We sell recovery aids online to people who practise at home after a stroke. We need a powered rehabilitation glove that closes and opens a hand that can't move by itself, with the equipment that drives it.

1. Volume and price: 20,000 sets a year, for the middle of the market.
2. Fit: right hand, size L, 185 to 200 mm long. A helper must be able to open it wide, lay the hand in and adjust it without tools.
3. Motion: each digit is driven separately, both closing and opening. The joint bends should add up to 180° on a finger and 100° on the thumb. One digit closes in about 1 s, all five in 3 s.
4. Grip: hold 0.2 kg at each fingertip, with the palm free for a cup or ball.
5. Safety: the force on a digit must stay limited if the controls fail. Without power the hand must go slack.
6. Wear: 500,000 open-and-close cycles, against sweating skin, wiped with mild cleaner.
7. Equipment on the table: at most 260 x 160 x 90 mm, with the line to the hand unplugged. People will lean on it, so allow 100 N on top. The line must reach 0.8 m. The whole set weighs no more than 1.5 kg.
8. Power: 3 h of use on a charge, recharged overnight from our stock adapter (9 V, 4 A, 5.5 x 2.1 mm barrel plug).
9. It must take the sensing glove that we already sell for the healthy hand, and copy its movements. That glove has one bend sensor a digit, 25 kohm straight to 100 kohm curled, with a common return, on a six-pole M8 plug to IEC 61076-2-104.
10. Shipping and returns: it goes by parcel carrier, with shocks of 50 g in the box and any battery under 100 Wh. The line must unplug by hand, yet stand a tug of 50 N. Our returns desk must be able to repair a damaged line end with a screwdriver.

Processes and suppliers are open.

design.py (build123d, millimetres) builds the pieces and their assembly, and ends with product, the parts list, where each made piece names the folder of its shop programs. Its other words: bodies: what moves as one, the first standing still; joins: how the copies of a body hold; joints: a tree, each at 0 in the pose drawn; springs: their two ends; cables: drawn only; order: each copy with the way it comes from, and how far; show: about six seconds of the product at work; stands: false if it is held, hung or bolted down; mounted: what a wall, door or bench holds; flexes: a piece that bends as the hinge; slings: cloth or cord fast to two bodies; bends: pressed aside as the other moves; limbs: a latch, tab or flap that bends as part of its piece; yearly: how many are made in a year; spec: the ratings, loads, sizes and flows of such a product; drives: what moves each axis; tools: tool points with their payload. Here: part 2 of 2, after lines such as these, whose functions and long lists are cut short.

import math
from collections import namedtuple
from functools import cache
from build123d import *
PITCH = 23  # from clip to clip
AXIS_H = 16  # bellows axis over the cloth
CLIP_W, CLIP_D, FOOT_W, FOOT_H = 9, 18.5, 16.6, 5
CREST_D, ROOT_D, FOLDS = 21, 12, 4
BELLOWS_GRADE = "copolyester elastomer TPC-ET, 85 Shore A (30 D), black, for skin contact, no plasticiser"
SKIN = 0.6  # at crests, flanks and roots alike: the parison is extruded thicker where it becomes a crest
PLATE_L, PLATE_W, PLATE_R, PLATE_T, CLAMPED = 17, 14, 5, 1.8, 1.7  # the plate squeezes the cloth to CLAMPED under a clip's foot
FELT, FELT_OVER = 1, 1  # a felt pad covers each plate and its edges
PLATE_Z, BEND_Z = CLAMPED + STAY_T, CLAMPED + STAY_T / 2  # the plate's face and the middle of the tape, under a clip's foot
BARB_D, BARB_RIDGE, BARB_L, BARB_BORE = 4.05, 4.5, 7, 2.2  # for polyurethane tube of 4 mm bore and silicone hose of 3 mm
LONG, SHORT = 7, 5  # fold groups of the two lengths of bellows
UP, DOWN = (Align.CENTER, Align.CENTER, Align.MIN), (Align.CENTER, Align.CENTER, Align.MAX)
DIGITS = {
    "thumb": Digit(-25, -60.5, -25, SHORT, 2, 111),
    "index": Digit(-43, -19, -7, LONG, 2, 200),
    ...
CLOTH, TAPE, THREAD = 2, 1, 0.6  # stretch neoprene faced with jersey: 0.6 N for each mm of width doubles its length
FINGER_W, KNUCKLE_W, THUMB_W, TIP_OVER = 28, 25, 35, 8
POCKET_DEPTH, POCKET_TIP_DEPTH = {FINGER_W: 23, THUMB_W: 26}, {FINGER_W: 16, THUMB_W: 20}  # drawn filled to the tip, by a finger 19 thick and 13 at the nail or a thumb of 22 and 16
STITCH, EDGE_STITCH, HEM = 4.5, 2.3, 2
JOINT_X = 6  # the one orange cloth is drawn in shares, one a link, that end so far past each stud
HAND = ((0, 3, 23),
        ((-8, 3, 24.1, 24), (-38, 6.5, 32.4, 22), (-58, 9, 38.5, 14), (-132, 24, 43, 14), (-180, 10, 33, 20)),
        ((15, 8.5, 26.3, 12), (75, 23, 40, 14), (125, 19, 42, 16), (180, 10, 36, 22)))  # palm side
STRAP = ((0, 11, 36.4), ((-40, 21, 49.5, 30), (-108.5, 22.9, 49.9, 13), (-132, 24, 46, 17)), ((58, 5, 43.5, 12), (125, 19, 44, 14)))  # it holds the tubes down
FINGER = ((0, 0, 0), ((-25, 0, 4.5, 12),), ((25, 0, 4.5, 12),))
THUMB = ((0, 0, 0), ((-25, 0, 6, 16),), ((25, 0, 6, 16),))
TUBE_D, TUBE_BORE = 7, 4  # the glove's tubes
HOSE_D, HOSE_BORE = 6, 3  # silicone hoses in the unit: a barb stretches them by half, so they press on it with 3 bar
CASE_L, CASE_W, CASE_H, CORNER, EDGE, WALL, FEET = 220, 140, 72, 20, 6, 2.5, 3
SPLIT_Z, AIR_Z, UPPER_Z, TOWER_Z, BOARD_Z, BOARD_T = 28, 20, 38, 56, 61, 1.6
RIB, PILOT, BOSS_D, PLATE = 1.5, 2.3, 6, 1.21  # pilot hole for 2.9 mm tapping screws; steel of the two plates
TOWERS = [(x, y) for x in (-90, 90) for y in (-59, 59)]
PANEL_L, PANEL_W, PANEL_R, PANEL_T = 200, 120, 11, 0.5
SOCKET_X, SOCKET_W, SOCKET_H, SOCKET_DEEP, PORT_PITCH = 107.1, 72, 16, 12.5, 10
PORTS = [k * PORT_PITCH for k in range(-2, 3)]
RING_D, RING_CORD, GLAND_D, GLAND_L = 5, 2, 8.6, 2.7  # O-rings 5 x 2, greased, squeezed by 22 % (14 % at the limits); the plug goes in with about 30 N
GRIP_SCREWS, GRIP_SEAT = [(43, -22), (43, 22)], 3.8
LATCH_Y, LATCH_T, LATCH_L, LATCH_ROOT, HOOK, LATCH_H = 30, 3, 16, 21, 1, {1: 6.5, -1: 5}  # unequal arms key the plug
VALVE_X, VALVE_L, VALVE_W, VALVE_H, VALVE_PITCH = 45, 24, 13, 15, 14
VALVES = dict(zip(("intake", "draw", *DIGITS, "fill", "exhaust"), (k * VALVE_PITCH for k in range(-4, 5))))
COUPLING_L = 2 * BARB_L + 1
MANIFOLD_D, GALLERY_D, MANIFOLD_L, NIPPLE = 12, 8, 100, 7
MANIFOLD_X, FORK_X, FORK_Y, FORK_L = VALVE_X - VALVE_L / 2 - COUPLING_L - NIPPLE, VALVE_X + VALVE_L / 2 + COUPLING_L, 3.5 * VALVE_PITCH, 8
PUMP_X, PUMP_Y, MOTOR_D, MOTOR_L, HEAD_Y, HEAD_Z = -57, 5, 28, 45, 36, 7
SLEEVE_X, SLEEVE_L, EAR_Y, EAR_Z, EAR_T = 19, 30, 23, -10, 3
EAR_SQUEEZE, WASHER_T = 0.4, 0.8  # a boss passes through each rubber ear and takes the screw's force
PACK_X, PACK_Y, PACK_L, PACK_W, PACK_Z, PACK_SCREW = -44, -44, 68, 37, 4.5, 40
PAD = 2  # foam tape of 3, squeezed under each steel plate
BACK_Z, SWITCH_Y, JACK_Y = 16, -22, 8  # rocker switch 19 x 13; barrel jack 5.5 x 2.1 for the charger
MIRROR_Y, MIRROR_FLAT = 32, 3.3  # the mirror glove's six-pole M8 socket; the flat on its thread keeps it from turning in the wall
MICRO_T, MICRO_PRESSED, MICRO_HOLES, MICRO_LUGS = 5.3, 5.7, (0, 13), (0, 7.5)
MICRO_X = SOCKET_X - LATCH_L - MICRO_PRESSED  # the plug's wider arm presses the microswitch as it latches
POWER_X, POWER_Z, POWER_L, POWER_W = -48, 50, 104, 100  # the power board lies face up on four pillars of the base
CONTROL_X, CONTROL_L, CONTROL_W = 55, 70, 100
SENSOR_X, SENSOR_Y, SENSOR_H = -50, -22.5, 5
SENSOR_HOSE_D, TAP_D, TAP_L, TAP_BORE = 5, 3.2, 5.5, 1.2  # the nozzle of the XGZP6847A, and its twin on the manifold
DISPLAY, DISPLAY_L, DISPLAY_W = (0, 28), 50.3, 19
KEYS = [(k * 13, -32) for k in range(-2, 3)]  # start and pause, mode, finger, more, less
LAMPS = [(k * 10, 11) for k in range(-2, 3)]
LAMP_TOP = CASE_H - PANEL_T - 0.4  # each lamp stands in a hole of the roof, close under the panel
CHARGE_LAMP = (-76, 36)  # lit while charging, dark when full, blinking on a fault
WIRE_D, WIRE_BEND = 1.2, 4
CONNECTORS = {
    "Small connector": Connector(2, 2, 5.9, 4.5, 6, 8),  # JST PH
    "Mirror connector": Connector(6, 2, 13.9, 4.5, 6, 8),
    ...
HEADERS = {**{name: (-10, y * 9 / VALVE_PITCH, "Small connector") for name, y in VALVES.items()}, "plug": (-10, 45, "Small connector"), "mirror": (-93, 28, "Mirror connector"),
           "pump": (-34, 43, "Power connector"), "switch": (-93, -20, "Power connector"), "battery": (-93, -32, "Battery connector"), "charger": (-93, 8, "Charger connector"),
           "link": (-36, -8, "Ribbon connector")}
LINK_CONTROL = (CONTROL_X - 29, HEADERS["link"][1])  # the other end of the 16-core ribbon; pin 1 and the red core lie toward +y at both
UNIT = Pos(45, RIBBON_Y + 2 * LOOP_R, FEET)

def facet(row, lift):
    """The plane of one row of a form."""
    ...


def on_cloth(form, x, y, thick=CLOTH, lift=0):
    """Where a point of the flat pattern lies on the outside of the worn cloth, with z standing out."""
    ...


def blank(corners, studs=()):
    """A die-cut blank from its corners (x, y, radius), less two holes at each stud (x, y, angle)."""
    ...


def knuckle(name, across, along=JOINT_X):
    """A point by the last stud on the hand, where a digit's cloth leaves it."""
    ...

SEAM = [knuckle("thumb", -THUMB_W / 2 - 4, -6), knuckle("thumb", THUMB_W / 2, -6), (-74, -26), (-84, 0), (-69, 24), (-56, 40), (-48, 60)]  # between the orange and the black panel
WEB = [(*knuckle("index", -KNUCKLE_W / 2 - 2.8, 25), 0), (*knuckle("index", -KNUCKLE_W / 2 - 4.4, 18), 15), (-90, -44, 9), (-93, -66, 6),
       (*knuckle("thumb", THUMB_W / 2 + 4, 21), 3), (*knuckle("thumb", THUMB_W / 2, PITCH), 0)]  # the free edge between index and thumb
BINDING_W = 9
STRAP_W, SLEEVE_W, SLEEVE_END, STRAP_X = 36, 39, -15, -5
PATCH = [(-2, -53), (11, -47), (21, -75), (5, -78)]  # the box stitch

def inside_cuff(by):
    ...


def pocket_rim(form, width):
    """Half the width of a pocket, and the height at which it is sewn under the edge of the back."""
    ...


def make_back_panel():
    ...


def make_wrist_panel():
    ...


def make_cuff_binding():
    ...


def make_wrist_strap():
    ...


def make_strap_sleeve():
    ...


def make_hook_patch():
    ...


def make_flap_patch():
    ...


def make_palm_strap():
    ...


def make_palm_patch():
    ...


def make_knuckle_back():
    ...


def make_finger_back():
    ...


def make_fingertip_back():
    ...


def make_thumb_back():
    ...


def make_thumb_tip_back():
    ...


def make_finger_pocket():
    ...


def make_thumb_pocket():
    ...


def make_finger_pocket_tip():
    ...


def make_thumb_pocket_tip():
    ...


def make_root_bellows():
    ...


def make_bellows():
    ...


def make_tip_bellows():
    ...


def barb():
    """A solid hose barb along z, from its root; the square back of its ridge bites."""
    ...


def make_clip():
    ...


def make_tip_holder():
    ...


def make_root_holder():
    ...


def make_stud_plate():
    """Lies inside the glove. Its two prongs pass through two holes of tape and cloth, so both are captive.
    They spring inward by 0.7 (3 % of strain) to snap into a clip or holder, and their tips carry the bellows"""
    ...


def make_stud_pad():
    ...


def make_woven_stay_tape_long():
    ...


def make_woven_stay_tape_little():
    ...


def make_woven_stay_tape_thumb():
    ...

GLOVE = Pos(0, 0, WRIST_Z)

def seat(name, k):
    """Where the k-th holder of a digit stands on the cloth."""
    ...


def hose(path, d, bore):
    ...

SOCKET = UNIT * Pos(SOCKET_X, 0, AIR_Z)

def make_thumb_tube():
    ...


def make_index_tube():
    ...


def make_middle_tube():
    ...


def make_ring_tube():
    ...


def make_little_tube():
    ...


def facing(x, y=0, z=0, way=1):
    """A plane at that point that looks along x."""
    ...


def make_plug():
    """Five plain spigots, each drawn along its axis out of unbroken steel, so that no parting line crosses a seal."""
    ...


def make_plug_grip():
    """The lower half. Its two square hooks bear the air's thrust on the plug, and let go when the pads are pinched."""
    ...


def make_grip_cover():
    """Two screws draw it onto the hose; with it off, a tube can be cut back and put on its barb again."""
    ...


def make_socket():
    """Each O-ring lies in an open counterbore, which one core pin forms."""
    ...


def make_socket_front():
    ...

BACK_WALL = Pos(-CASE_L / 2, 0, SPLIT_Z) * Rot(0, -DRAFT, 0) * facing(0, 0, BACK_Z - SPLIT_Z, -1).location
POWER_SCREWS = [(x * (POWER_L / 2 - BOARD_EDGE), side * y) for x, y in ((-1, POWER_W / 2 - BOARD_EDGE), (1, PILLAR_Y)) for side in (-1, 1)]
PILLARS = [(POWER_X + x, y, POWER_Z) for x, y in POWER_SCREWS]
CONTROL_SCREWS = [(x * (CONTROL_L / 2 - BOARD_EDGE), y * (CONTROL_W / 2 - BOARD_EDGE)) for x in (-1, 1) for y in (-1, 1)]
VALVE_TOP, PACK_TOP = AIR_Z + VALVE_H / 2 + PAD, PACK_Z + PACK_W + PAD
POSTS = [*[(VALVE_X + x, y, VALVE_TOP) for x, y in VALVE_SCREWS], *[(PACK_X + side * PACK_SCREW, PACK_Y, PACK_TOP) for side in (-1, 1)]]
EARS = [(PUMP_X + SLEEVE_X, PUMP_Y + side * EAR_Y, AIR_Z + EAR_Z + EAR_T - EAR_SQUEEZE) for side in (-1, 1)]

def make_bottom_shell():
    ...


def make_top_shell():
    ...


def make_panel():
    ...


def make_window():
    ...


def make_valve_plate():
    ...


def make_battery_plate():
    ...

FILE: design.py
def make_pump_sleeve():
    with BuildPart() as sleeve:
        with BuildSketch(Plane.YZ):
            Circle(MOTOR_D / 2 + WALL)
        extrude(amount=SLEEVE_L / 2, both=True)
        with BuildSketch(Plane.XY.offset(EAR_Z)):
            SlotCenterToCenter(2 * EAR_Y, 14, rotation=90)
            with GridLocations(0, 2 * EAR_Y, 1, 2):
                Circle(BOSS_D / 2, mode=Mode.SUBTRACT)
        extrude(amount=EAR_T)
        Cylinder(MOTOR_D / 2 - 0.5, SLEEVE_L, rotation=(0, 90, 0), mode=Mode.SUBTRACT)
    return sleeve.part


MANIFOLD_PORTS = list(VALVES.values())[1:-1]


def gallery(way):
    """Half of the manifold's bore, drafted from the middle out to the seat of a relief valve."""
    with BuildPart() as bore:
        with BuildSketch(Plane((0, 0, 0), x_dir=(0, 0, 1), z_dir=(-way, 0, 0))):
            Polygon((0, 0), (GALLERY_D / 2 - 0.5, 0), (GALLERY_D / 2, MANIFOLD_L / 2 - 5), (GALLERY_D / 2, MANIFOLD_L), (0, MANIFOLD_L), align=None)
        revolve(axis=Axis.Y)
    return bore.part


def make_manifold():
    nipple, bore = barb(), [gallery(1), gallery(-1)]
    with BuildPart() as manifold:
        Cylinder(MANIFOLD_D / 2, MANIFOLD_L, rotation=(90, 0, 90))
        with Locations(*[facing(NIPPLE, y) for y in MANIFOLD_PORTS]):
            Cylinder(HOSE_D / 2, 3, align=DOWN)
            add(nipple)
            Cylinder(BARB_BORE / 2, 2 * NIPPLE, mode=Mode.SUBTRACT)
        with Locations(facing(-NIPPLE, SENSOR_Y, way=-1)):
            Cylinder(SENSOR_HOSE_D / 2, 3, align=DOWN)
            Cone(TAP_D / 2 - 0.1, TAP_D / 2 + 0.1, TAP_L, align=UP)
            Cylinder(TAP_BORE / 2, 2 * NIPPLE, mode=Mode.SUBTRACT)
        add(bore, mode=Mode.SUBTRACT)
    return manifold.part


def board(long, wide, screws):
    with BuildPart() as bare:
        with BuildSketch():
            Rectangle(long, wide)
            with Locations(*screws):
                Circle(1.6, mode=Mode.SUBTRACT)
        extrude(amount=BOARD_T)
    return bare.part


def make_power_board():
    return board(POWER_L, POWER_W, POWER_SCREWS)


def make_control_board():
    return board(CONTROL_L, CONTROL_W, CONTROL_SCREWS)


# ---------------------------------------------------------------- bought parts
def make_pump():
    nipple = barb()
    with BuildPart() as pump:
        with Locations((-15.5, 15)):
            Box(31, 60, 30)
        fillet(pump.edges().filter_by(Axis.Y), 2)
        with Locations(facing(0)):
            Cylinder(MOTOR_D / 2, MOTOR_L, align=UP)
            Cylinder(5, MOTOR_L + 2, align=UP)
        with Locations((MOTOR_L + 2, -10), (MOTOR_L + 2, 10)):
            Box(4, 0.5, 2.8)
        with Locations(*[facing(0, HEAD_Y, side * HEAD_Z) for side in (-1, 1)]):
            add(nipple)
            Cylinder(BARB_BORE / 2, 24, mode=Mode.SUBTRACT)
    return pump.part


def make_valve():
    nipple = barb()
    with BuildPart() as valve:
        Box(VALVE_L, VALVE_W, VALVE_H)
        Box(VALVE_L - 6, VALVE_W, VALVE_H - 2.4, mode=Mode.SUBTRACT)
        Cylinder(5.8, VALVE_L, rotation=(0, 90, 0))
        with Locations(*[facing(way * VALVE_L / 2, way=way) for way in (-1, 1)]):
            add(nipple)
        Cylinder(BARB_BORE / 2, VALVE_L + 2 * BARB_L, rotation=(0, 90, 0), mode=Mode.SUBTRACT)
        with Locations(*[(-VALVE_L / 2 - 1.5, y, 5) for y in (-2, 2)]):
            Box(3, 1.2, 0.5)
    return valve.part


def make_relief_valve():
    with BuildPart() as valve:
        Cylinder(5, 11, align=UP)
        Cylinder(GALLERY_D / 2 - 0.06, 5, align=DOWN)
        Cylinder(1.5, 5, align=DOWN, mode=Mode.SUBTRACT)
        with Locations((0, 0, 11)):
            Hole(1.5, 4)
    return valve.part


def make_fork():
    nipple, ends = barb(), [facing(0, -VALVE_PITCH / 2, way=-1), facing(0, VALVE_PITCH / 2, way=-1), facing(FORK_L)]
    with BuildPart() as fork:
        with Locations((FORK_L / 2, 0)):
            Box(FORK_L, VALVE_PITCH + HOSE_D, HOSE_D)
            fillet(fork.edges().filter_by(Axis.X), 2.5)
            Box(BARB_BORE + 0.4, VALVE_PITCH + BARB_BORE + 0.4, BARB_BORE + 0.4, mode=Mode.SUBTRACT)
        with Locations(*ends):
            add(nipple)
        with Locations(*[end.offset(-FORK_L / 2) for end in ends]):
            Cylinder(BARB_BORE / 2, FORK_L + BARB_L, align=UP, mode=Mode.SUBTRACT)
    return fork.part


def barbed_hose(path):
    """A silicone hose, with both ends as their barbs stretch them."""
    plain, swollen = hose(path, HOSE_D, HOSE_BORE), math.sqrt(HOSE_D ** 2 - HOSE_BORE ** 2 + BARB_D ** 2)
    with BuildPart() as tube:
        add(plain)
        with Locations(Plane(path @ 0, z_dir=path % 0), Plane(path @ 1, z_dir=-(path % 1))):
            Cylinder(swollen / 2, BARB_L, align=UP)
            Cylinder(BARB_D / 2 - 0.1, BARB_L, align=UP, mode=Mode.SUBTRACT)
    return tube.part


def make_coupling_hose():
    return barbed_hose(Edge.make_line((0, 0, 0), (COUPLING_L, 0, 0)))


def finger_hose(lane):
    """From a finger valve to the socket; turned over, it serves the other side."""
    start, end, near, far = VALVE_X + VALVE_L / 2, SOCKET_X - SOCKET_DEEP, lane * VALVE_PITCH, lane * PORT_PITCH
    with BuildLine() as path:
        Line((start, near), (start + BARB_L, near))
        Spline((start + BARB_L, near), (end - BARB_L, far), tangents=((1, 0), (1, 0)))
        Line((end - BARB_L, far), (end, far))
    return barbed_hose(Wire(path.edges()))


def make_centre_hose():
    return finger_hose(0)


def make_inner_hose():
    return finger_hose(1)


def make_outer_hose():
    return finger_hose(2)


def pump_hose(side):
    """From a fork back over the valves to the pump's outlet (1) or inlet (-1)."""
    y, start, bend, port = side * FORK_Y, FORK_X + FORK_L, 14, Vector(PUMP_X, PUMP_Y + HEAD_Y, AIR_Z + side * HEAD_Z)
    turn, over = start + BARB_L + 1, (-4, y if side > 0 else port.Y - 6, UPPER_Z)
    with BuildLine() as path:
        Line((start, y, AIR_Z), (turn, y, AIR_Z))
        ThreePointArc((turn, y, AIR_Z), (turn + bend, y, AIR_Z + bend), (turn, y, AIR_Z + 2 * bend))
        Spline((turn, y, AIR_Z + 2 * bend), (VALVE_X, y, UPPER_Z), tangents=((-1, 0, 0), (-1, 0, 0)))
        if side > 0:
            Line((VALVE_X, y, UPPER_Z), over)
        else:
            FilletPolyline((VALVE_X, y, UPPER_Z), (MANIFOLD_X, y, UPPER_Z), (MANIFOLD_X, over[1], UPPER_Z), over, radius=bend)
        Spline(over, port + (BARB_L, 0, 0), tangents=((-1, 0, 0), (-1, 0, 0)))
        Line(port + (BARB_L, 0, 0), port)
    return barbed_hose(Wire(path.edges()))


def make_pressure_hose():
    return pump_hose(1)


def make_suction_hose():
    return pump_hose(-1)


def make_sensor_hose():
    with BuildLine(Plane.XZ.offset(-SENSOR_Y)) as path:
        FilletPolyline((MANIFOLD_X - NIPPLE, AIR_Z), (SENSOR_X, AIR_Z), (SENSOR_X, POWER_Z - SENSOR_H), radius=3 * SENSOR_HOSE_D)
    return hose(Wire(path.line.edges()), SENSOR_HOSE_D, SENSOR_HOSE_D / 2)


def make_pressure_sensor():
    with BuildPart() as sensor:
        Box(10, 10, SENSOR_H, align=UP)
        with Locations((0, 0, SENSOR_H)):
            Cone(TAP_D / 2, TAP_D / 2 - 0.1, TAP_L, align=UP)
            Cylinder(TAP_BORE / 2, TAP_L, align=UP, mode=Mode.SUBTRACT)
    return sensor.part


def connector(kind):
    """A shrouded header with its plug in it; the plug's rib lies in the shroud's key slot."""
    size = CONNECTORS[kind]
    with BuildPart() as pair:
        Box(size.wide, size.long, size.high, align=UP)
        with Locations((size.wide / 2, 0, size.high)):
            Box(1, size.pitch + 0.6, size.high - 2, align=DOWN, mode=Mode.SUBTRACT)
        Box(size.wide - 1, size.long - 1, size.mated, align=UP)
        with Locations((0.25, 0, size.mated)):
            Box(size.wide - 0.5, size.pitch, size.mated - 2.5, align=DOWN)
        with Locations((0, 0, size.mated)):
            Box(size.wide - 1, size.long, 0.8, align=DOWN)
    return pair.part


def make_small_connector():
    return connector("Small connector")


def make_mirror_connector():
    return connector("Mirror connector")


def make_power_connector():
    return connector("Power connector")


def make_battery_connector():
    return connector("Battery connector")


def make_charger_connector():
    return connector("Charger connector")


def make_ribbon_connector():
    return connector("Ribbon connector")


def spaced_lamp(high):
    with BuildPart() as lamp:
        Cylinder(1.5, high, align=UP)
        fillet(lamp.edges().sort_by(Axis.Z)[-1], 1.4)
        Cylinder(2.2, high - 4.5, align=UP)
    return lamp.part


def make_charge_lamp():
    return spaced_lamp(LAMP_TOP - POWER_Z - BOARD_T)


def make_finger_lamp():
    return spaced_lamp(LAMP_TOP - BOARD_Z)


def make_battery():
    with BuildPart() as pack:
        Box(PACK_L, PACK_W, PACK_W, align=UP)
        fillet(pack.edges().filter_by(Axis.X), PACK_W / 4)
    return pack.part


def foam_tape(long):
    with BuildPart() as pad:
        Box(long, 12, PAD, align=DOWN)
    return pad.part


def make_battery_pad():
    return foam_tape(PACK_L)


def make_valve_pad():
    return foam_tape(9 * VALVE_PITCH - 2)


def make_display():
    with BuildPart() as display:
        Box(DISPLAY_L, DISPLAY_W, 8, align=UP)
    return display.part


def make_touch_spring():
    with BuildPart() as spring:
        with BuildSketch():
            Circle(4)
            Circle(3.5, mode=Mode.SUBTRACT)
        extrude(amount=CASE_H - WALL - BOARD_Z)
    return spring.part


def make_microswitch():
    """Drawn pressed: it switches at 6.4 from its holes and bottoms at 5.1."""
    post, screw = MICRO_HOLES
    with BuildPart() as switch:
        with Locations((1.75, post + 3.75)):
            Box(6.5, 13.3, MICRO_T)
        with Locations((0, screw - 1.5)):
            Box(5.2, 8.2, MICRO_T)
        with Locations(facing(0)):
            Cylinder(0.85, MICRO_PRESSED, align=UP)
        with Locations(*[(-3, y) for y in MICRO_LUGS]):
            Box(3, 0.5, 1.2)
        with Locations((0, post, -MICRO_T / 2)):
            Cylinder(1.45, 1.5, align=DOWN)
        with Locations((0, screw)):
            Hole(1.65)
    return switch.part


def make_rocker_switch():
    with BuildPart() as switch:
        Box(21, 15, 2, align=UP)
        Box(19, 12.7, 11, align=DOWN)
        with BuildSketch(Plane.XZ):
            Polygon((-8.3, 2), (8.3, 2), (8.3, 5), (-8.3, 3), align=None)
        extrude(amount=5, both=True)
        with Locations((-3.5, 0, -11), (3.5, 0, -11)):
            Box(0.8, 4.8, 6, align=DOWN)
    return switch.part


def make_jack():
    with BuildPart() as jack:
        Cylinder(5, 2, align=UP)
        Cylinder(4, 8, align=DOWN)
        Cylinder(3.25, 13, align=DOWN)
        with BuildSketch(Plane.XY.offset(2)):
            Circle(2.8)
            Circle(1, mode=Mode.SUBTRACT)
        extrude(amount=-9.5, mode=Mode.SUBTRACT)
    return jack.part


def make_mirror_socket():
    """M8 socket to IEC 61076-2-104, A-coded. Its six contacts lie sunk in the keyed insert, where the charger's plug can't touch them."""
    with BuildPart() as socket:
        with BuildSketch():
            RegularPolygon(6, 6, major_radius=False)
        extrude(amount=3)
        Cylinder(5, 9, align=UP)
        Cylinder(4, 8, align=DOWN)
        Cylinder(3.25, 13, align=DOWN)
        with Locations((MIRROR_FLAT + 1, 0)):
            Box(2, 8, 8, align=DOWN, mode=Mode.SUBTRACT)
        with BuildSketch(Plane.XY.offset(9)):
            Circle(4)
            Circle(2.6, mode=Mode.SUBTRACT)
            with Locations((-2.6, 0)):
                Circle(0.5)
            with PolarLocations(1.6, 5):
                Circle(0.35)
            Circle(0.35)
        extrude(amount=-6.5, mode=Mode.SUBTRACT)
    return socket.part


def make_jack_nut():
    with BuildPart() as nut:
        with BuildSketch():
            RegularPolygon(6.5, 6, major_radius=False)
            Circle(4, mode=Mode.SUBTRACT)
        extrude(amount=4)
    return nut.part


def tapping_screw(long):
    with BuildPart() as screw:
        with BuildSketch(Plane.XZ):
            Polygon((0, -long), (0.3, -long), (1.45, 2.3 - long), (1.45, 0), (2.75, 0), (2.75, 1.4), (1.8, 2.4), (0, 2.4), align=None)
        revolve(axis=Axis.Z)
        with Locations((0, 0, 2.4)):
            Box(3, 0.7, 2.8, mode=Mode.SUBTRACT)
            Box(0.7, 3, 2.8, mode=Mode.SUBTRACT)
    return screw.part


def make_screw():
    return tapping_screw(9.5)


def make_long_screw():
    return tapping_screw(13)


def make_washer():
    with BuildPart() as washer:
        Cylinder(4.5, WASHER_T, align=UP)
        Hole(1.6)
    return washer.part


def make_o_ring():
    with BuildPart() as ring:
        Torus((RING_D + RING_CORD) / 2, RING_CORD / 2)
    return ring.part


def make_foot():
    with BuildPart() as foot:
        Cone(5, 6, FEET, align=DOWN)
    return foot.part


# ---------------------------------------------------------------- the copies
CLIPS = [(name, k) for name, digit in DIGITS.items() for k in range(1, digit.groups)]
GROUPS = [(name, k) for name, digit in DIGITS.items() for k in range(1, digit.groups + 1)]  # group k lies between holders k - 1 and k
MIDDLE_GROUPS = [(name, k) for name, k in GROUPS if 1 < k < DIGITS[name].groups]
STUDS = [(name, k) for name, digit in DIGITS.items() for k in range(digit.groups + 1)]
FINGERS = list(DIGITS)[1:]
LENGTHS = {
    "Knuckle back": [(name, DIGITS[name].still + 1) for name in FINGERS],
    "Finger back": [(name, k) for name in FINGERS for k in range(DIGITS[name].still + 2, DIGITS[name].groups)],
    "Fingertip back": [(name, DIGITS[name].groups) for name in FINGERS],
    "Thumb back": [("thumb", k) for k in range(DIGITS["thumb"].still + 1, DIGITS["thumb"].groups)],
    "Thumb tip back": [("thumb", DIGITS["thumb"].groups)],
}
STAYS = {"Woven stay tape long": FINGERS[:3], "Woven stay tape little": ["little"], "Woven stay tape thumb": ["thumb"]}
OVER, TURNED = Pos(0, 0, AXIS_H), Rot(180, 0, 0)


def pocket_seat(name, before_tip):
    form, width = (THUMB, THUMB_W) if name == "thumb" else (FINGER, FINGER_W)
    half, rim = pocket_rim(form, width)
    return seat(name, DIGITS[name].groups - before_tip) * Pos(0, 0, rim if before_tip == 1 else rim + half - POCKET_DEPTH[width])


def stayed(piece, kind):
    return copies(piece, [seat(name, DIGITS[name].still) * Pos(0, 0, -PLATE_Z) for name in STAYS[kind]])


def copies(piece, places):
    return [place * piece for place in places]


def laid(piece, kind):
    return copies(piece, [seat(name, k - 1) for name, k in LENGTHS[kind]])


def plugged(piece, kind):
    return copies(piece, [UNIT * Pos(x, y, POWER_Z + BOARD_T) for x, y, own in HEADERS.values() if own == kind])


if __name__ == "__main__":
    air, control = UNIT * Pos(0, 0, AIR_Z), UNIT * Pos(CONTROL_X, 0, BOARD_Z)
    assembly = Compound(children=[
        GLOVE * make_wrist_panel(),  # Wrist panel-1
        GLOVE * make_back_panel(),  # Back panel-1
        GLOVE * make_cuff_binding(),  # Cuff binding-1
        GLOVE * make_wrist_strap(),  # Wrist strap-1
        GLOVE * make_strap_sleeve(),  # Strap sleeve-1
        GLOVE * make_hook_patch(),  # Hook patch-1
        GLOVE * make_flap_patch(),  # Flap patch-1
        GLOVE * make_palm_strap(),  # Palm strap-1
        GLOVE * make_palm_patch(),  # Palm patch-1
        *laid(make_knuckle_back(), "Knuckle back"),  # Knuckle back
        *laid(make_finger_back(), "Finger back"),  # Finger back
        *laid(make_fingertip_back(), "Fingertip back"),  # Fingertip back
        *laid(make_thumb_back(), "Thumb back"),  # Thumb back
        *laid(make_thumb_tip_back(), "Thumb tip back"),  # Thumb tip back
        *stayed(make_woven_stay_tape_long(), "Woven stay tape long"),  # Woven stay tape long
        *stayed(make_woven_stay_tape_little(), "Woven stay tape little"),  # Woven stay tape little
        *stayed(make_woven_stay_tape_thumb(), "Woven stay tape thumb"),  # Woven stay tape thumb
        *copies(make_finger_pocket(), [pocket_seat(name, 2) for name in FINGERS]),  # Finger pocket
        *copies(make_finger_pocket_tip(), [pocket_seat(name, 1) for name in FINGERS]),  # Finger pocket tip
        pocket_seat("thumb", 2) * make_thumb_pocket(),  # Thumb pocket-1
        pocket_seat("thumb", 1) * make_thumb_pocket_tip(),  # Thumb pocket tip-1
        *copies(make_root_holder(), [seat(name, 0) * OVER for name in DIGITS]),  # Root holder
        *copies(make_clip(), [seat(*clip) * OVER for clip in CLIPS]),  # Clip
        *copies(make_tip_holder(), [seat(name, digit.groups) * OVER * Rot(0, 0, 180) for name, digit in DIGITS.items()]),  # Tip holder
        *copies(make_root_bellows(), [seat(name, 0) * OVER for name in DIGITS]),  # Root bellows
        *copies(make_bellows(), [seat(name, k - 2) * OVER for name, k in MIDDLE_GROUPS]),  # Bellows
        *copies(make_tip_bellows(), [seat(name, digit.groups - SHORT) * OVER for name, digit in DIGITS.items()]),  # Tip bellows
        *copies(make_stud_plate(), [seat(*stud) * Pos(0, 0, -PLATE_Z) for stud in STUDS]),  # Stud plate
        *copies(make_stud_pad(), [seat(*stud) * Pos(0, 0, 0.1 - PLATE_Z - PLATE_T - FELT) for stud in STUDS]),  # Stud pad
        make_thumb_tube(),  # Thumb tube-1
        make_index_tube(),  # Index tube-1
        make_middle_tube(),  # Middle tube-1
        make_ring_tube(),  # Ring tube-1
        make_little_tube(),  # Little tube-1
        SOCKET * make_plug(),  # Plug-1
        SOCKET * make_plug_grip(),  # Plug grip-1
        SOCKET * make_grip_cover(),  # Grip cover-1
        *copies(make_o_ring(), [SOCKET * facing(-GLAND_L / 2, y).location for y in PORTS]),  # O-ring
        SOCKET * make_socket_front(),  # Socket front-1
        SOCKET * make_socket(),  # Socket-1
        UNIT * make_bottom_shell(),  # Bottom shell-1
        UNIT * make_top_shell(),  # Top shell-1
        UNIT * Pos(0, 0, CASE_H - PANEL_T) * make_panel(),  # Panel-1
        UNIT * Pos(CONTROL_X, 0, CASE_H - WALL) * Pos(*DISPLAY) * make_window(),  # Window-1
        *copies(make_foot(), [UNIT * Pos(x * 0.86, y * 0.96) for x, y in TOWERS]),  # Foot
        UNIT * Pos(PUMP_X - 15.5, PUMP_Y + 20, WALL) * TURNED * make_foot(),  # Foot-5
        air * Pos(PUMP_X, PUMP_Y) * make_pump(),  # Pump-1
        air * Pos(PUMP_X + SLEEVE_X, PUMP_Y) * make_pump_sleeve(),  # Pump sleeve-1
        *copies(make_valve(), [air * Pos(VALVE_X, y) for y in VALVES.values()]),  # Valve
        UNIT * Pos(VALVE_X, 0, VALVE_TOP) * Rot(0, 0, 90) * make_valve_pad(),  # Valve pad-1
        UNIT * Pos(VALVE_X, 0, VALVE_TOP) * make_valve_plate(),  # Valve plate-1
        air * Pos(MANIFOLD_X, 0) * make_manifold(),  # Manifold-1
        air * Pos(MANIFOLD_X, MANIFOLD_L / 2) * Rot(-90, 0, 0) * make_relief_valve(),  # Relief valve-1
        air * Pos(MANIFOLD_X, -MANIFOLD_L / 2) * Rot(90, 0, 0) * make_relief_valve(),  # Vacuum breaker-1
        *copies(make_fork(), [air * Pos(FORK_X, side * FORK_Y) for side in (-1, 1)]),  # Fork
        *copies(make_coupling_hose(), [air * Pos(MANIFOLD_X + NIPPLE, y) for y in MANIFOLD_PORTS]),  # Coupling hose
        *copies(make_coupling_hose(), [air * Pos(FORK_X - COUPLING_L, y) for name, y in VALVES.items() if name not in DIGITS]),  # Coupling hose
        air * make_centre_hose(),  # Centre hose-1
        *copies(make_inner_hose(), [air * TURNED, air]),  # Inner hose
        *copies(make_outer_hose(), [air * TURNED, air]),  # Outer hose
        UNIT * make_pressure_hose(),  # Pressure hose-1
        UNIT * make_suction_hose(),  # Suction hose-1
        UNIT * make_sensor_hose(),  # Sensor hose-1
        UNIT * Pos(PACK_X, PACK_Y, PACK_Z) * make_battery(),  # Battery-1

        UNIT * Pos(PACK_X, PACK_Y, PACK_TOP) * make_battery_pad(),  # Battery pad-1
        UNIT * Pos(PACK_X, PACK_Y, PACK_TOP) * make_battery_plate(),  # Battery plate-1
        UNIT * Pos(POWER_X, 0, POWER_Z) * make_power_board(),  # Power board-1
        UNIT * Pos(SENSOR_X, SENSOR_Y, POWER_Z) * TURNED * make_pressure_sensor(),  # Pressure sensor-1
        UNIT * Pos(*CHARGE_LAMP, POWER_Z + BOARD_T) * make_charge_lamp(),  # Charge lamp-1
        *plugged(make_small_connector(), "Small connector"),  # Small connector
        *plugged(make_mirror_connector(), "Mirror connector"),  # Mirror connector
        *plugged(make_power_connector(), "Power connector"),  # Power connector
        *plugged(make_battery_connector(), "Battery connector"),  # Battery connector
        *plugged(make_charger_connector(), "Charger connector"),  # Charger connector
        UNIT * Pos(*HEADERS["link"][:2], POWER_Z + BOARD_T) * Rot(0, 0, 180) * make_ribbon_connector(),  # Ribbon connector-1
        UNIT * Pos(*LINK_CONTROL, BOARD_Z - BOARD_T) * TURNED * make_ribbon_connector(),  # Ribbon connector-2
        control * Pos(0, 0, -BOARD_T) * make_control_board(),  # Control board-1
        control * Pos(*DISPLAY) * make_display(),  # Display-1
        *copies(make_finger_lamp(), [control * Pos(*at) for at in LAMPS]),  # Finger lamp
        *copies(make_touch_spring(), [control * Pos(*key) for key in KEYS]),  # Touch spring
        air * Pos(MICRO_X, LATCH_Y) * make_microswitch(),  # Microswitch-1
        UNIT * BACK_WALL * Pos(SWITCH_Y, 0) * make_rocker_switch(),  # Rocker switch-1
        UNIT * BACK_WALL * Pos(JACK_Y, 0) * make_jack(),  # Jack-1
        UNIT * BACK_WALL * Pos(MIRROR_Y, 0) * make_mirror_socket(),  # Mirror socket-1
        *copies(make_jack_nut(), [UNIT * BACK_WALL * Pos(y, 0, -WALL) * TURNED for y in (JACK_Y, MIRROR_Y)]),  # Jack nut
        *copies(make_washer(), [UNIT * Pos(x, y, z) for x, y, z in EARS]),  # Washer
        *copies(make_screw(), [UNIT * Pos(x, y, z + PLATE) for x, y, z in POSTS]),  # Screw
        *copies(make_screw(), [UNIT * Pos(x, y, z + WASHER_T) for x, y, z in EARS]),  # Screw
        *copies(make_screw(), [UNIT * Pos(x, y, z + BOARD_T) for x, y, z in PILLARS]),  # Screw
        *copies(make_screw(), [control * Pos(x, y, -BOARD_T) * TURNED for x, y in CONTROL_SCREWS]),  # Screw
        *copies(make_screw(), [SOCKET * Pos(x, y, GRIP_SEAT) for x, y in GRIP_SCREWS]),  # Screw
        *copies(make_long_screw(), [UNIT * Pos(x, y, TOWER_Z - WALL) * TURNED for x, y in TOWERS]),  # Long screw
        air * Pos(MICRO_X, LATCH_Y + MICRO_HOLES[1], MICRO_T / 2) * make_long_screw(),  # Long screw-5
    ])

# ---------------------------------------------------------------- the product
ORANGE, YARN, BLACK, GLOSS = "#ff8a2b fabric", "#d9601c fabric", "#17161a fabric", "#1a1a1c plastic"
BLOWN = ("Root bellows", "Bellows", "Tip bellows")
MADE = {
    **dict.fromkeys(("Back panel", *LENGTHS, "Finger pocket", "Finger pocket tip", "Thumb pocket", "Thumb pocket tip", "Wrist strap", "Strap sleeve", "Palm strap"), ("fabric", ORANGE)),
    **dict.fromkeys(("Wrist panel", "Cuff binding", "Hook patch", "Flap patch", "Palm patch", *STAYS), ("fabric", BLACK)),
    **dict.fromkeys(("Root holder", "Clip", "Tip holder"), ("acetal (POM)", GLOSS)),
    "Stud plate": ("PA6", GLOSS), "Stud pad": ("felt", BLACK),
    **dict.fromkeys(("Plug", "Plug grip", "Grip cover", "Socket", "Socket front", "Manifold"), ("ABS", GLOSS)),
    **dict.fromkeys(("Bottom shell", "Top shell"), ("ABS V0", "#e6e6e3 plastic")),
    **dict.fromkeys(("Valve plate", "Battery plate"), ("galvanised steel DX51D", "zinc steel")),
    **dict.fromkeys(("Power board", "Control board"), ("FR4", "green plastic")),
    **dict.fromkeys(BLOWN, ("copolyester", GLOSS)),
    "Panel": ("PC", "#2b2d31 clear"), "Window": ("PC", "clear"), "Pump sleeve": ("rubber NR", "black rubber"),
}
TUBES = [f"{name.title()} tube" for name in DIGITS]
HOSES = ("Coupling hose", "Centre hose", "Inner hose", "Outer hose", "Pressure hose", "Suction hose")
pieces = {
    **{name: {"folder": name.lower().replace(" ", "_"), "material": material, "finish": finish} for name, (material, finish) in MADE.items()},
    # One extrusion with its ends split, drawn as its five tubes side by side
    **{name: {"bought": "five-way flat air hose, polyurethane 7 x 4, 1 m", "material": "TPU", "finish": GLOSS, "tube": TUBE_D} for name in TUBES},
    **{name: {"bought": f"silicone hose 6 x 3, cut as {name.lower()}", "material": "silicone", "finish": "#dfe3e0 rubber", "tube": HOSE_D} for name in HOSES},
    "Sensor hose": {"bought": "silicone hose 5 x 2.5", "material": "silicone", "finish": "#dfe3e0 rubber", "tube": SENSOR_HOSE_D},
    "Pump": {"bought": "diaphragm air pump with DC motor 7.4 V 8 W, 10 L/min, +120 to -65 kPa", "finish": "steel", "grams": 210},
    "Valve": {"bought": "solenoid air valve 2/2 normally open 7.4 V 1 W", "finish": "zinc steel", "grams": 16},
    "Relief valve": {"bought": "miniature relief valve 110 kPa, 8 mm shank", "material": "ABS", "finish": "white plastic", "grams": 2},
    "Vacuum breaker": {"bought": "miniature vacuum relief valve 55 kPa, 8 mm shank", "material": "ABS", "finish": "blue plastic", "grams": 2},
    "Fork": {"bought": "barbed Y connector, 4.5 mm over the barbs", "material": "PP", "finish": "white plastic", "grams": 1},
    "Battery": {"bought": "lithium-ion battery pack 2S2P 18650 7.4 V 6000 mAh with protection and thermistor", "finish": "blue plastic", "grams": 195},
    **{name: {"bought": f"self-adhesive foam tape 12 x 3, cut as {name.lower()}", "material": "foam", "finish": "black rubber"} for name in ("Battery pad", "Valve pad")},
    "Pressure sensor": {"bought": "pressure sensor XGZP6847A 5 V, -100 to 200 kPa", "finish": "black plastic", "grams": 2},
    "Small connector": {"bought": "JST PH header with its keyed plug, 2 pins", "material": "PA6", "finish": "white plastic"},
    "Mirror connector": {"bought": "JST PH header with its keyed plug, 6 pins", "material": "PA6", "finish": "white plastic"},
    **{name: {"bought": f"JST XH header with its keyed plug, {CONNECTORS[name].pins} pins", "material": "PA6", "finish": "white plastic"}
       for name in ("Power connector", "Battery connector", "Charger connector")},
    "Ribbon connector": {"bought": "IDC box header with its keyed plug, 2 x 8 pins", "material": "PBT-GF30", "finish": "black plastic", "grams": 4},
    "Charge lamp": {"bought": "red 3 mm LED on a 14 mm spacer", "finish": "red plastic", "grams": 0.3},
    "Finger lamp": {"bought": "green diffused 3 mm LED on a 4.5 mm spacer", "finish": "green plastic", "grams": 0.2},
    "Display": {"bought": "LED display 4 digits 0.56 inch, common cathode", "finish": "black plastic", "grams": 8},
    "Touch spring": {"bought": "touch key spring, tinned, 8 x 12 free", "finish": "steel", "grams": 0.3},
    "Microswitch": {"bought": "long-stroke microswitch D2HW-C 12 V 2 A", "finish": "black plastic", "grams": 1},
    "Rocker switch": {"bought": "SWITCH rocker"},
    "Jack": {"bought": "JACK 5.5x2.1"},
    "Mirror socket": {"bought": "keyed 6-pin M8 panel socket, IEC 61076-2-104, 30 V 1.5 A", "finish": "steel", "grams": 6,
                      "takes": "the mirror glove, a loose accessory: one resistive bend sensor a digit, 25 kohm straight to 100 curled, and their common return",
                      "threads": [{"male": True, "d": 8, "pitch": 1, "from": [0, 0, 0], "to": [0, 0, -8]}]},
    "Jack nut": {"bought": "ISO4035 M8x1"},
    "Screw": {"bought": "TAPPING 2.9x9.5"},
    "Long screw": {"bought": "TAPPING 2.9x13"},
    "Washer": {"bought": "large plain washer 3.2 x 9 x 0.8 (DIN 9021)", "material": "mild steel S235", "finish": "zinc steel"},
    "O-ring": {"bought": "ORING 5x2"},  # greased
    "Foot": {"bought": "FOOT 12x3"},
}
for bending in (*BLOWN, *LENGTHS, *STAYS):
    pieces[bending]["flexible"] = True
for blown in BLOWN:
    pieces[blown]["grade"] = BELLOWS_GRADE


def numbered(piece, count, first=1):
    return [f"{piece}-{k}" for k in range(first, first + count)]


def clip_copy(name, k):
    number = list(DIGITS).index(name) + 1
    return f"Root holder-{number}" if k == 0 else f"Tip holder-{number}" if k == DIGITS[name].groups else f"Clip-{CLIPS.index((name, k)) + 1}"


def bellows_copy(name, k):
    number = list(DIGITS).index(name) + 1
    return f"Root bellows-{number}" if k == 1 else f"Tip bellows-{number}" if k == DIGITS[name].groups else f"Bellows-{MIDDLE_GROUPS.index((name, k)) + 1}"


def stud_copy(name, k):
    return f"Stud plate-{STUDS.index((name, k)) + 1}"


def pad_copy(name, k):
    return f"Stud pad-{STUDS.index((name, k)) + 1}"


def stay_copy(name):
    return next(f"{kind}-{names.index(name) + 1}" for kind, names in STAYS.items() if name in names)


def back_copy(name, k):
    own = [f"{kind}-{places.index((name, k)) + 1}" for kind, places in LENGTHS.items() if (name, k) in places]
    return own[0] if own else "Back panel-1"


def pocket_copies(name, k):
    kind, number = ("Thumb", 1) if name == "thumb" else ("Finger", FINGERS.index(name) + 1)
    return {0: [f"{kind} pocket tip-{number}"], 1: [f"{kind} pocket-{number}"]}.get(DIGITS[name].groups - k, [])


def link(name, k):
    return f"{name} {k - DIGITS[name].still}" if k > DIGITS[name].still else "hand"


def bend(name, k):
    return f"{name} bend {k - DIGITS[name].still}"


def swing(name):
    """The groups of a digit share one air room, so each takes an equal part of its curl."""
    return DIGITS[name].curl / (DIGITS[name].groups - DIGITS[name].still)


def point(place, *at):
    return list((place * Pos(*at)).position)


def way(place, *toward):
    return list((place * Pos(*toward)).position - place.position)


def bend_axis(name):
    """The wearer's knuckles keep the fingers side by side, though the back of the hand is arched."""
    return way(seat(name, 0) * Rot({"index": 6, "little": -15}.get(name, 0), 0, 0), 0, 1, 0)


def put(names, toward, travel):
    return {"put": [names] if isinstance(names, str) else names, "from": list(toward), "travel": travel}


def curl(**parts):
    return {bend(name, k): swing(name) * parts.get(name, 0) for name, k in BENDING}


BENDING = [(name, k) for name, k in GROUPS if k > DIGITS[name].still]
# The controller stops the pump at +1.0 and -0.5 bar. The safety valves open at +1.1 and -0.55 (within 5 %), short of the pump's stall at +1.2 and -0.65.
WORK_BAR, RELIEF_BAR, STALL_BAR = 1.0, 1.1, 1.2
TORQUE = math.pi * ((CREST_D + ROOT_D) / 4 - SKIN / 2) ** 2 * 0.1 * (AXIS_H + BEND_Z) / 1000  # N m a bar: the bellows' thrust on its lever over the stay tape
ABOVE, BELOW, FRONT, REAR = (0, 0, 1), (0, 0, -1), (1, 0, 0), (-1, 0, 0)
FINGER_HOSES = ["Outer hose-1", "Inner hose-1", "Centre hose-1", "Inner hose-2", "Outer hose-2"]
FORK_VALVES = [("Valve-1", "Fork-1"), ("Valve-2", "Fork-1"), ("Valve-8", "Fork-2"), ("Valve-9", "Fork-2")]
HOSE_ENDS = {
    **{f"{tube}-1": ("Plug-1",) for tube in TUBES},
    **{f"Coupling hose-{k}": ("Manifold-1", f"Valve-{k + 1}") for k in range(1, 8)},
    **dict(zip(numbered("Coupling hose", 4, 8), FORK_VALVES)),
    **{name: (f"Valve-{k}", "Socket-1") for k, name in enumerate(FINGER_HOSES, 3)},
    "Suction hose-1": ("Fork-1", "Pump-1"), "Pressure hose-1": ("Fork-2", "Pump-1"), "Sensor hose-1": ("Manifold-1", "Pressure sensor-1"),
}
ON_POWER_BOARD = ["Charge lamp-1", *[name for kind in CONNECTORS for name in numbered(kind, sum(header[2] == kind for header in HEADERS.values()))]]
ON_CONTROL_BOARD = ["Display-1", *numbered("Finger lamp", len(LAMPS)), *numbered("Touch spring", len(KEYS))]
joins = [
    # Each strap is sewn at one end; its other end and the wrist's flap close by hook and loop, drawn as lying on the panel
    *[[name, "Wrist panel-1", "sew"] for name in ("Back panel-1", "Cuff binding-1", "Wrist strap-1", "Flap patch-1", "Palm strap-1")],
    ["Strap sleeve-1", "Wrist strap-1", "sew"], ["Hook patch-1", "Wrist strap-1", "sew"], ["Palm patch-1", "Palm strap-1", "sew"],
    *[[back_copy(name, k), back_copy(name, k - 1), "sew"] for name, k in BENDING],  # the shares of one cloth, which has no seam here
    *[[stay_copy(name), back_copy(name, k), "glue"] for name, digit in DIGITS.items() for k in (digit.still, digit.groups)],  # heat-bonded from the one end to the other
    *[[pad_copy(*stud), stud_copy(*stud), "glue"] for stud in STUDS],  # polyamide hot melt
    *[[pocket, other, "sew"] for name, k in BENDING for pocket in pocket_copies(name, k) for other in (back_copy(name, k), *(pocket_copies(name, k - 1) or [back_copy(name, k - 1)]))],
    *[[bellows_copy(name, k), clip_copy(name, end), "snap"] for name, k in GROUPS for end in (k - 1, k)],
    *[[stud_copy(*stud), clip_copy(*stud), "snap"] for stud in STUDS],
    *[[name, end, "press"] for name, ends in HOSE_ENDS.items() for end in ends],  # on barbs; at the plug the cover's two screws also squeeze the hose in the grip's jaws
    *[[f"{tube}-1", f"Root bellows-{k}", "glue"] for k, tube in enumerate(TUBES, 1)],  # two-part polyurethane adhesive on primed faces
    ["Socket front-1", "Socket-1", "glue"], ["Plug grip-1", "Socket-1", "snap"], ["Panel-1", "Top shell-1", "glue"], ["Window-1", "Panel-1", "glue"],
    ["Pump sleeve-1", "Pump-1", "press"], ["Battery pad-1", "Battery plate-1", "glue"], ["Valve pad-1", "Valve plate-1", "glue"],
    ["Relief valve-1", "Manifold-1", "glue"], ["Vacuum breaker-1", "Manifold-1", "glue"],
    ["Rocker switch-1", "Bottom shell-1", "snap"],
    *[[foot, "Bottom shell-1", "glue"] for foot in numbered("Foot", 5)],
    *[[name, "Power board-1", "solder"] for name in ("Pressure sensor-1", *ON_POWER_BOARD)],
    *[[name, "Control board-1", "solder"] for name in ("Ribbon connector-2", *ON_CONTROL_BOARD)],
]


def actuator_steps(name):
    ahead, out, count = way(seat(name, 0), 1, 0, 0), way(seat(name, 0), 0, 0, 1), DIGITS[name].groups + 1
    chain = [put(bellows_copy(name, k), ahead, 30) for k in range(2, count)]  # the one blown length is laid in the jig
    inside = [way(seat(name, 0), 0, 0, -18), way(seat(name, 0), 200, 0, 0)]
    return [{"group": f"{name} actuator", "steps": [{"put": [bellows_copy(name, 1)]}, *chain, put([clip_copy(name, k) for k in range(count)], out, 30)]},
            {"put": [stay_copy(name)], "path": inside}, put(f"@{name} actuator", out, 60),
            *[{"put": [copy(name, k) for k in range(count)], "path": inside} for copy in (stud_copy, pad_copy)]]


order = [
    {"put": ["Wrist panel-1"]}, put("Back panel-1", (-0.5, -0.3, 0.8), 60), put("Flap patch-1", way(facet(HAND[1][-1], 0).location, -1, 0, 0), 100),
    {"put": ["Cuff binding-1"], "in_place": "wound"},  # the tape is fed round the cuff as it is sewn
    *[put(back_copy(name, k), way(seat(name, 0), 0, 0, 1), 40) for name, k in BENDING],
    *[step for name in ("middle", "ring", "little", "index", "thumb") for step in actuator_steps(name)],
    # The maker sews pockets and straps before the actuators go on, and folds them back to set the studs and lay the hose
    *[{"put": [pocket], "path": [way(seat(name, 0), 0, 0, -5), way(seat(name, 0), 80, 0, 0)]} for name, k in BENDING for pocket in pocket_copies(name, k)],
    {"group": "palm", "steps": [{"put": ["Palm strap-1"]}, put("Palm patch-1", (0, -0.96, 0.28), 30)]}, put("@palm", (0, 0.28, -0.96), 50),
    # The hose's split ends go onto the plug's barbs; then both are laid in the grip, and the cover is screwed down on them.
    {"group": "hose", "steps": [{"put": ["Plug-1"]}, *[{"put": [f"{tube}-1"], "in_place": "threaded"} for tube in TUBES],
                                put("Plug grip-1", BELOW, 15), put("Grip cover-1", ABOVE, 15), put(numbered("Screw", 2, 17), ABOVE, 20)]},
    put("@hose", FRONT, 100),
    {"group": "strap", "steps": [{"put": ["Wrist strap-1"]}, put("Strap sleeve-1", (0, 0.5, 0.87), 30), put("Hook patch-1", (0, 0.7, -0.7), 60)]},
    put("@strap", (0.3, 0.3, 0.9), 90),
    {"group": "pump unit", "steps": [
        {"put": ["Bottom shell-1"]}, put(["Rocker switch-1", "Jack-1", "Mirror socket-1"], way(BACK_WALL, 0, 0, 1), 25),
        {"put": numbered("Jack nut", 2), "path": [way(BACK_WALL, 0, 0, -15), [0, 0, 70]]},
        put(["Microswitch-1", "Foot-5"], ABOVE, 60), put("Long screw-5", ABOVE, 60),
        {"group": "pump", "steps": [{"put": ["Pump-1"]}, put("Pump sleeve-1", FRONT, 50)]}, put("@pump", ABOVE, 70),
        put(numbered("Washer", 2), ABOVE, 60), put(numbered("Screw", 2, 7), ABOVE, 60),
        {"group": "valve bank", "steps": [
            {"put": ["Manifold-1"]}, put("Relief valve-1", (0, 1, 0), 20), put("Vacuum breaker-1", (0, -1, 0), 20), put(numbered("Coupling hose", 7), FRONT, 20),
            put(numbered("Valve", 9), FRONT, 20), put(numbered("Coupling hose", 4, 8), FRONT, 20), put(numbered("Fork", 2), FRONT, 20),
            put(FINGER_HOSES, FRONT, 45), put("Socket-1", FRONT, 20), put(numbered("O-ring", 5), FRONT, 15), put("Socket front-1", FRONT, 15)]},
        put("@valve bank", ABOVE, 60), put("Valve pad-1", ABOVE, 40), put("Valve plate-1", ABOVE, 40), put(numbered("Screw", 4), ABOVE, 45),
        put("Battery-1", ABOVE, 60), put("Battery pad-1", ABOVE, 30), put("Battery plate-1", ABOVE, 30), put(numbered("Screw", 2, 5), ABOVE, 30),
        # These hoses are bent by hand onto their barbs; the sensor's is long enough to go on while its board is held over the pillars
        {"put": ["Pressure hose-1", "Suction hose-1", "Sensor hose-1"], "in_place": "threaded"},
        {"group": "power", "steps": [{"put": ["Power board-1"]}, put(ON_POWER_BOARD, ABOVE, 15), put("Pressure sensor-1", BELOW, 15)]},
        put("@power", ABOVE, 30), put(numbered("Screw", 4, 9), ABOVE, 30),
        # All leads are now plugged in from above. The lid lies beside the base until its one ribbon is plugged.
        {"group": "lid", "steps": [
            {"put": ["Top shell-1"]}, put("Panel-1", ABOVE, 10), put("Window-1", BELOW, 50),
            {"group": "control", "steps": [{"put": ["Control board-1"]}, put(ON_CONTROL_BOARD, ABOVE, 15), put("Ribbon connector-2", BELOW, 15)]},
            put("@control", BELOW, 50), put(numbered("Screw", 4, 13), BELOW, 50)]},
        put("@lid", ABOVE, 40), put(numbered("Long screw", 4), BELOW, 70), put(numbered("Foot", 4), BELOW, 10)]},
    put("@pump unit", REAR, 40),
]


def stitches(form, line, zigzag=0, thick=CLOTH, lift=0, stitch=STITCH):
    """A thread along a line of a flat pattern."""
    seam = Wire.make_polygon([(*corner, 0) for corner in line], close=False)
    count = round(seam.length / stitch * (2 if zigzag else 1))
    spots = [seam @ (k / count) + (seam % (k / count)).cross(Vector(0, 0, zigzag * (-1) ** k)) for k in range(count + 1)]
    return {"d": THREAD, "finish": YARN, "through": [["hand", point(GLOVE * on_cloth(form, at.X, at.Y, thick, lift), 0, 0, THREAD / 2)] for at in spots]}


def edge_seam(name):
    """The overedge stitch that runs out along one edge of a digit, round its tip and back."""
    digit, count = DIGITS[name], 2 * round(PITCH / EDGE_STITCH)
    form, half = (THUMB, THUMB_W / 2 - HEM) if name == "thumb" else (FINGER, FINGER_W / 2 - HEM)
    reach = lambda n: half + n % 2 * (HEM - THREAD)
    narrower = lambda k, x: 0 if name == "thumb" else (FINGER_W - KNUCKLE_W) / 2 * max(0, digit.still + 1 - k + (JOINT_X - x) / PITCH)
    marks = [(k, (n / count - 0.45) * PITCH, n) for k in range(digit.still, digit.groups) for n in range(count)][count // 2:]
    side = [(k, x, reach(n) - narrower(k, x)) for k, x, n in marks]
    turns = [(n * math.pi / (2 * count), reach(n)) for n in range(2 * count + 1)]
    tip = [(digit.groups, TIP_OVER - HEM - half + r * math.sin(turn), r * math.cos(turn)) for turn, r in turns]
    out, back = side[count:] if name == "index" else side, side[count:] if name == "thumb" else side  # by the web, its own hem goes on
    spots = [*out, *tip, *[(k, x, -y) for k, x, y in back[::-1]]]
    return {"d": THREAD, "finish": YARN, "through": [[link(name, k), point(seat(name, k) * on_cloth(form, x, y), 0, 0, THREAD / 2)] for k, x, y in spots]}


def web_hem():
    """The edge thread goes on from the index round the web to the thumb."""
    edge = Wire(blank(WEB).edges().sort_by(SortBy.LENGTH)[:-1])
    spots = [edge @ (k / 20) + (edge % (k / 20)).cross(Vector(0, 0, HEM / 2 if k else HEM / 3)) for k in range(21)]
    return stitches(HAND, [(at.X, at.Y) for at in spots], HEM / 3, stitch=EDGE_STITCH)


def pocket_seam(name, side):
    """The second row of stitches, on the pocket's wall under the edge of the back."""
    half, rim = pocket_rim(THUMB, THUMB_W) if name == "thumb" else pocket_rim(FINGER, FINGER_W)
    tip = DIGITS[name].groups
    spots = [(tip - 2, 1), (tip - 2, 8), (tip - 1, -8), (tip - 1, 0), (tip - 1, 8), (tip, -8)]
    return {"d": THREAD, "finish": YARN, "through": [[link(name, k), point(seat(name, k), x, side * (half + THREAD / 2), rim - HEM)] for k, x in spots]}


def leads(header, toward, *routes):
    """Wires that rise from a plug on the power board, turn toward an edge of the board, and go down past it."""
    x, y, kind = HEADERS[header]
    size, out = CONNECTORS[kind], Vector(*toward)
    top = POWER_Z + BOARD_T + size.mated
    past = abs(out.X) * POWER_L / 2 + abs(out.Y) * POWER_W / 2 - out.dot(Vector(x - POWER_X, y)) + 3
    bow = [(0, 0), (0.3 * WIRE_BEND, 0.8 * WIRE_BEND), (WIRE_BEND, 1.1 * WIRE_BEND), (past - WIRE_BEND, 1.1 * WIRE_BEND), (past, 0), (past, POWER_Z - top)]
    wires = []
    for k, route in enumerate(routes):
        pin = Vector(x, y + (k - (size.pins - 1) / 2) * size.pitch, top)
        spots = [*[pin + out * run + Vector(0, 0, rise) for run, rise in bow], *route]
        signal = (header, k) == ("battery", 2) or header == "mirror" and k < len(DIGITS)
        colour = "yellow" if signal else "red" if k < size.pins // 2 else "black"
        wires.append({"d": WIRE_D, "finish": f"{colour} rubber", "through": [["hand", point(UNIT, *at)] for at in spots]})
    return wires


def link_core(pin):
    """One core of the ribbon between the boards. Its fold over the valves lets the lid be laid beside the base."""
    (start, y, kind), end = HEADERS["link"], LINK_CONTROL[0]
    side, high = CONNECTORS[kind].wide / 2 - 0.5, CONNECTORS[kind].mated - 2
    leaves, enters, roof = POWER_Z + BOARD_T + high, BOARD_Z - BOARD_T - high, CASE_H - WALL - 2
    route = [(start + side, leaves), (start + 10, leaves + 0.5), (-15, roof), (3, roof), (11, roof - 4), (15, 52), (21, enters - 6), (30, enters - 8),
             (62, enters - 8), (70, enters - 8), (74, enters - 4), (70, enters), (62, enters), (end + side, enters)]
    return {"d": 1, "finish": "grey rubber" if pin else "red rubber", "through": [["hand", point(UNIT, x, y + (7.5 - pin) * CONNECTORS[kind].pitch / 2, z)] for x, z in route]}


# Supply: the 7.4 V pack (2.3 A at most) feeds the power board through its 4 A fuse and the rocker switch, which cuts every drive.
# The 9 V 4 A adapter at the jack can take its place, and fills the pack in 5 h through a 1.5 A step-down charger. A regulator gives 5 V, 0.1 A to the control board and the sensor.
# Behind the jack's 5 A fuse, two MOSFETs cut off an adapter that is reversed or gives over 10 V.
# Pump (1.1 A) and each of the nine valves (0.14 A): a MOSFET with a flyback diode, and a twin lead from its own header.
# The controller pulls a valve in for 50 ms and then holds it at 60 % duty and 16 kHz, so that the bank stays cool on its ABS ribs.
# Pump and valves are all fed through one more MOSFET, which is on only while a retriggerable timer on the power board drives it.
# The program's main loop sends that timer its pulses over a core of the ribbon; 0.5 s after the last one, pump and valves are off.
# Mirror socket (five bend sensors and their return, six leads) and microswitch (twin lead): each to its header, and on to six inputs of the power board's converter.
# The microcontroller reads that converter (I2C) and the pressure sensor over the 16-core ribbon. In mirror mode each digit's valve follows its own sensor.
# All valves are open without power, so the fingers vent. To close the hand, "draw" and "exhaust" shut; to open it, "fill" and "intake".
LUG_X, BACK_X = VALVE_X - VALVE_L / 2 - 2.5, -CASE_L / 2
cables = [
    *[wire for name, y in VALVES.items() for wire in leads(name, FRONT, *[[(11, y * 0.8 + side, 46), (19, y + side, 44), (20.5, y + side, 37), (20.5, y + side, 29), (24, y + side, 26), (LUG_X, y + side, AIR_Z + 5.3)] for side in (-2, 2)])],
    *leads("pump", (0, 1), *[[(-32, 48, 45), (-22, 20 + side / 2, 44), (PUMP_X + MOTOR_L + 2, PUMP_Y + side, 37), (PUMP_X + MOTOR_L + 3, PUMP_Y + side, AIR_Z + 1.4)] for side in (-10, 10)]),
    *leads("battery", REAR, *[[(-98, y, 40), (-86, y, 31), (PACK_X - PACK_L / 2, y, 30)] for y in (-34, -31.5, -29)]),
    *leads("switch", REAR, *[[(-96, SWITCH_Y + side, 34), (BACK_X + 16, SWITCH_Y + side, BACK_Z + 2.6)] for side in (-3.5, 3.5)]),
    *leads("charger", REAR, *[[(-96, JACK_Y + side, 34), (-92, JACK_Y + side, 21), (BACK_X + 13.2, JACK_Y + side, BACK_Z)] for side in (-2.6, -1.4, 1.4, 2.6)]),
    *leads("mirror", REAR, *[[(-96, MIRROR_Y - 2 + 1.6 * side, 34), (-92, MIRROR_Y + 1.4 * side, 21), (BACK_X + 13.2, MIRROR_Y + side, BACK_Z + 0.8 * (-1) ** k)]
                             for k, side in enumerate((-2.5, -1.5, -0.5, 0.5, 1.5, 2.5))]),
    *leads("plug", FRONT, *[[(13, LATCH_Y + 10 + y / 3, 47), (30, LATCH_Y + 3 + y / 2, 45), (68, LATCH_Y + y, 37), (MICRO_X - 4, LATCH_Y + y, 27), (MICRO_X - 4, LATCH_Y + y, AIR_Z + 0.6)] for y in MICRO_LUGS]),
    *[link_core(pin) for pin in range(16)],
    *[edge_seam(name) for name in DIGITS],  # sewing thread, drawn as a cord that lies on the cloth
    *[pocket_seam(name, side) for name in DIGITS for side in (-1, 1)],
    web_hem(),
    stitches(HAND, [SEAM[0], knuckle("thumb", -9, -6)], 2),
    stitches(HAND, [knuckle("thumb", 9, -6), *SEAM[1:]], 2),
    {**stitches(HAND, inside_cuff(BINDING_W - 3)[1:-1], 1.2, TAPE, TAPE), "finish": BLACK},
    stitches(STRAP, [*PATCH, PATCH[0]]),
    stitches(STRAP, [(STRAP_X - 2, SLEEVE_END + 4), (STRAP_X - 2, 38)], 2, lift=CLOTH),
    stitches(STRAP, [(STRAP_X - 6, SLEEVE_END + 4), (STRAP_X + 2, SLEEVE_END + 4)], 1, lift=CLOTH),  # the bar tack that ends it
]

product = {
    "name": "Pneumatic hand rehabilitation glove",
    "yearly": 20000,
    "pieces": pieces,
    "bodies": {"hand": ["Wrist panel-1"],
               **{link(name, k): [clip_copy(name, k), stud_copy(name, k), pad_copy(name, k), back_copy(name, k), *pocket_copies(name, k), *([bellows_copy(name, k + 1)] if k < DIGITS[name].groups else [])]
                  for name, k in BENDING}},
    "joins": joins,
    # The stay tape bends between two clips and keeps its length; the folds over it open by 12 mm, on the little finger by 15.
    # The neoprene behind the knuckles stretches as a digit curls, but is drawn still
    "joints": [{"name": bend(name, k), "type": "hinge", "on": link(name, k - 1), "moves": link(name, k), "at": point(seat(name, k - 0.5), 0, 0, -BEND_Z),
                "axis": bend_axis(name), "range": [0, swing(name)], "flexes": back_copy(name, k)} for name, k in BENDING],
    "springs": [{"copy": bellows_copy(name, k), "from": [link(name, k - 1), point(seat(name, k - 1), CLIP_W / 2, 0, AXIS_H)],
                 "to": [link(name, k), point(seat(name, k), -CLIP_W / 2, 0, AXIS_H)]} for name, k in BENDING],
    "slings": [*[[cloth, link(name, k - 1), link(name, k)] for name, k in BENDING for cloth in (back_copy(name, k), *pocket_copies(name, k))],
               *[[stay_copy(name), "hand", link(name, digit.groups)] for name, digit in DIGITS.items()]],
    # Between its two ends, a stay tape is bent by the clips and plates that carry it.
    "bends": [[stay_copy(name), copy(name, k)] for name, k in BENDING if k < DIGITS[name].groups for copy in (clip_copy, stud_copy)],
    "limbs": [{"name": name, "of": "Plug grip-1", "box": [[-LATCH_L - 1, side * (LATCH_Y + 0.5) - 2.5, -4], [LATCH_ROOT - 1, side * (LATCH_Y + 0.5) + 2.5, 4]],
               "at": point(SOCKET, LATCH_ROOT - 1, side * LATCH_Y, 0), "axis": [0, 0, side], "range": [0, 2.2]} for name, side in (("wide latch", 1), ("narrow latch", -1))],
    # Rated is the air's torque at 1 bar. The folds' own spring takes a part of it as the digit curls, and helps the vacuum of 0.5 bar to open the hand.
    "drives": [{"joint": bend(name, k), "by": [bellows_copy(name, k), back_copy(name, k)], "rated": round(TORQUE * WORK_BAR, 2), "peak": round(TORQUE * RELIEF_BAR, 2),
                "speed": swing(name), "brake": False} for name, k in BENDING],
    "tools": [{"on": clip_copy(name, digit.groups), "at": point(seat(name, digit.groups), 0, 0, -POCKET_TIP_DEPTH[FINGER_W]), "payload_kg": 0.2} for name, digit in DIGITS.items()],
    "cables": cables,
    "order": order,
    # One digit takes 0.06 L of free air and strokes within a second; all five take 0.3 L and over two seconds.
    "show": [{"move": curl(index=0.9, middle=0.9, ring=0.9, little=0.6, thumb=0.6), "seconds": 2.2}, {"move": curl(), "seconds": 1.5},
             {"move": curl(index=0.65, thumb=0.4), "seconds": 1}, {"move": curl(thumb=1, ring=0.8, little=0.6), "seconds": 1},
             {"move": curl(middle=0.8), "seconds": 1}, {"move": curl(), "seconds": 1}],
    "stands": False,
    "mounted": ["Wrist panel-1"],  # on the wearer's hand
    "spec": {
        "grams": 1460,
        "volts": 7.4, "watts": 11, "run_hours": 3,
        "loads": [*[{"in": bellows_copy("index", k), "bar": STALL_BAR} for k in (1, 4, 7)], {"in": "Manifold-1", "bar": STALL_BAR},
                  {"on": "Top shell-1", "newtons": 100, "way": list(BELOW)}],
        # From the pump's outlet to each digit's last folds; the bead beyond them is a dead end.
        "flows": [{"of": "air", "bar": WORK_BAR, "bore": 2, "in": point(UNIT, PUMP_X + BARB_L / 2, PUMP_Y + HEAD_Y, AIR_Z + HEAD_Z), "out": point(seat(name, digit.groups - 0.5), 0, 0, AXIS_H)}
                  for name, digit in DIGITS.items()],
    },
}
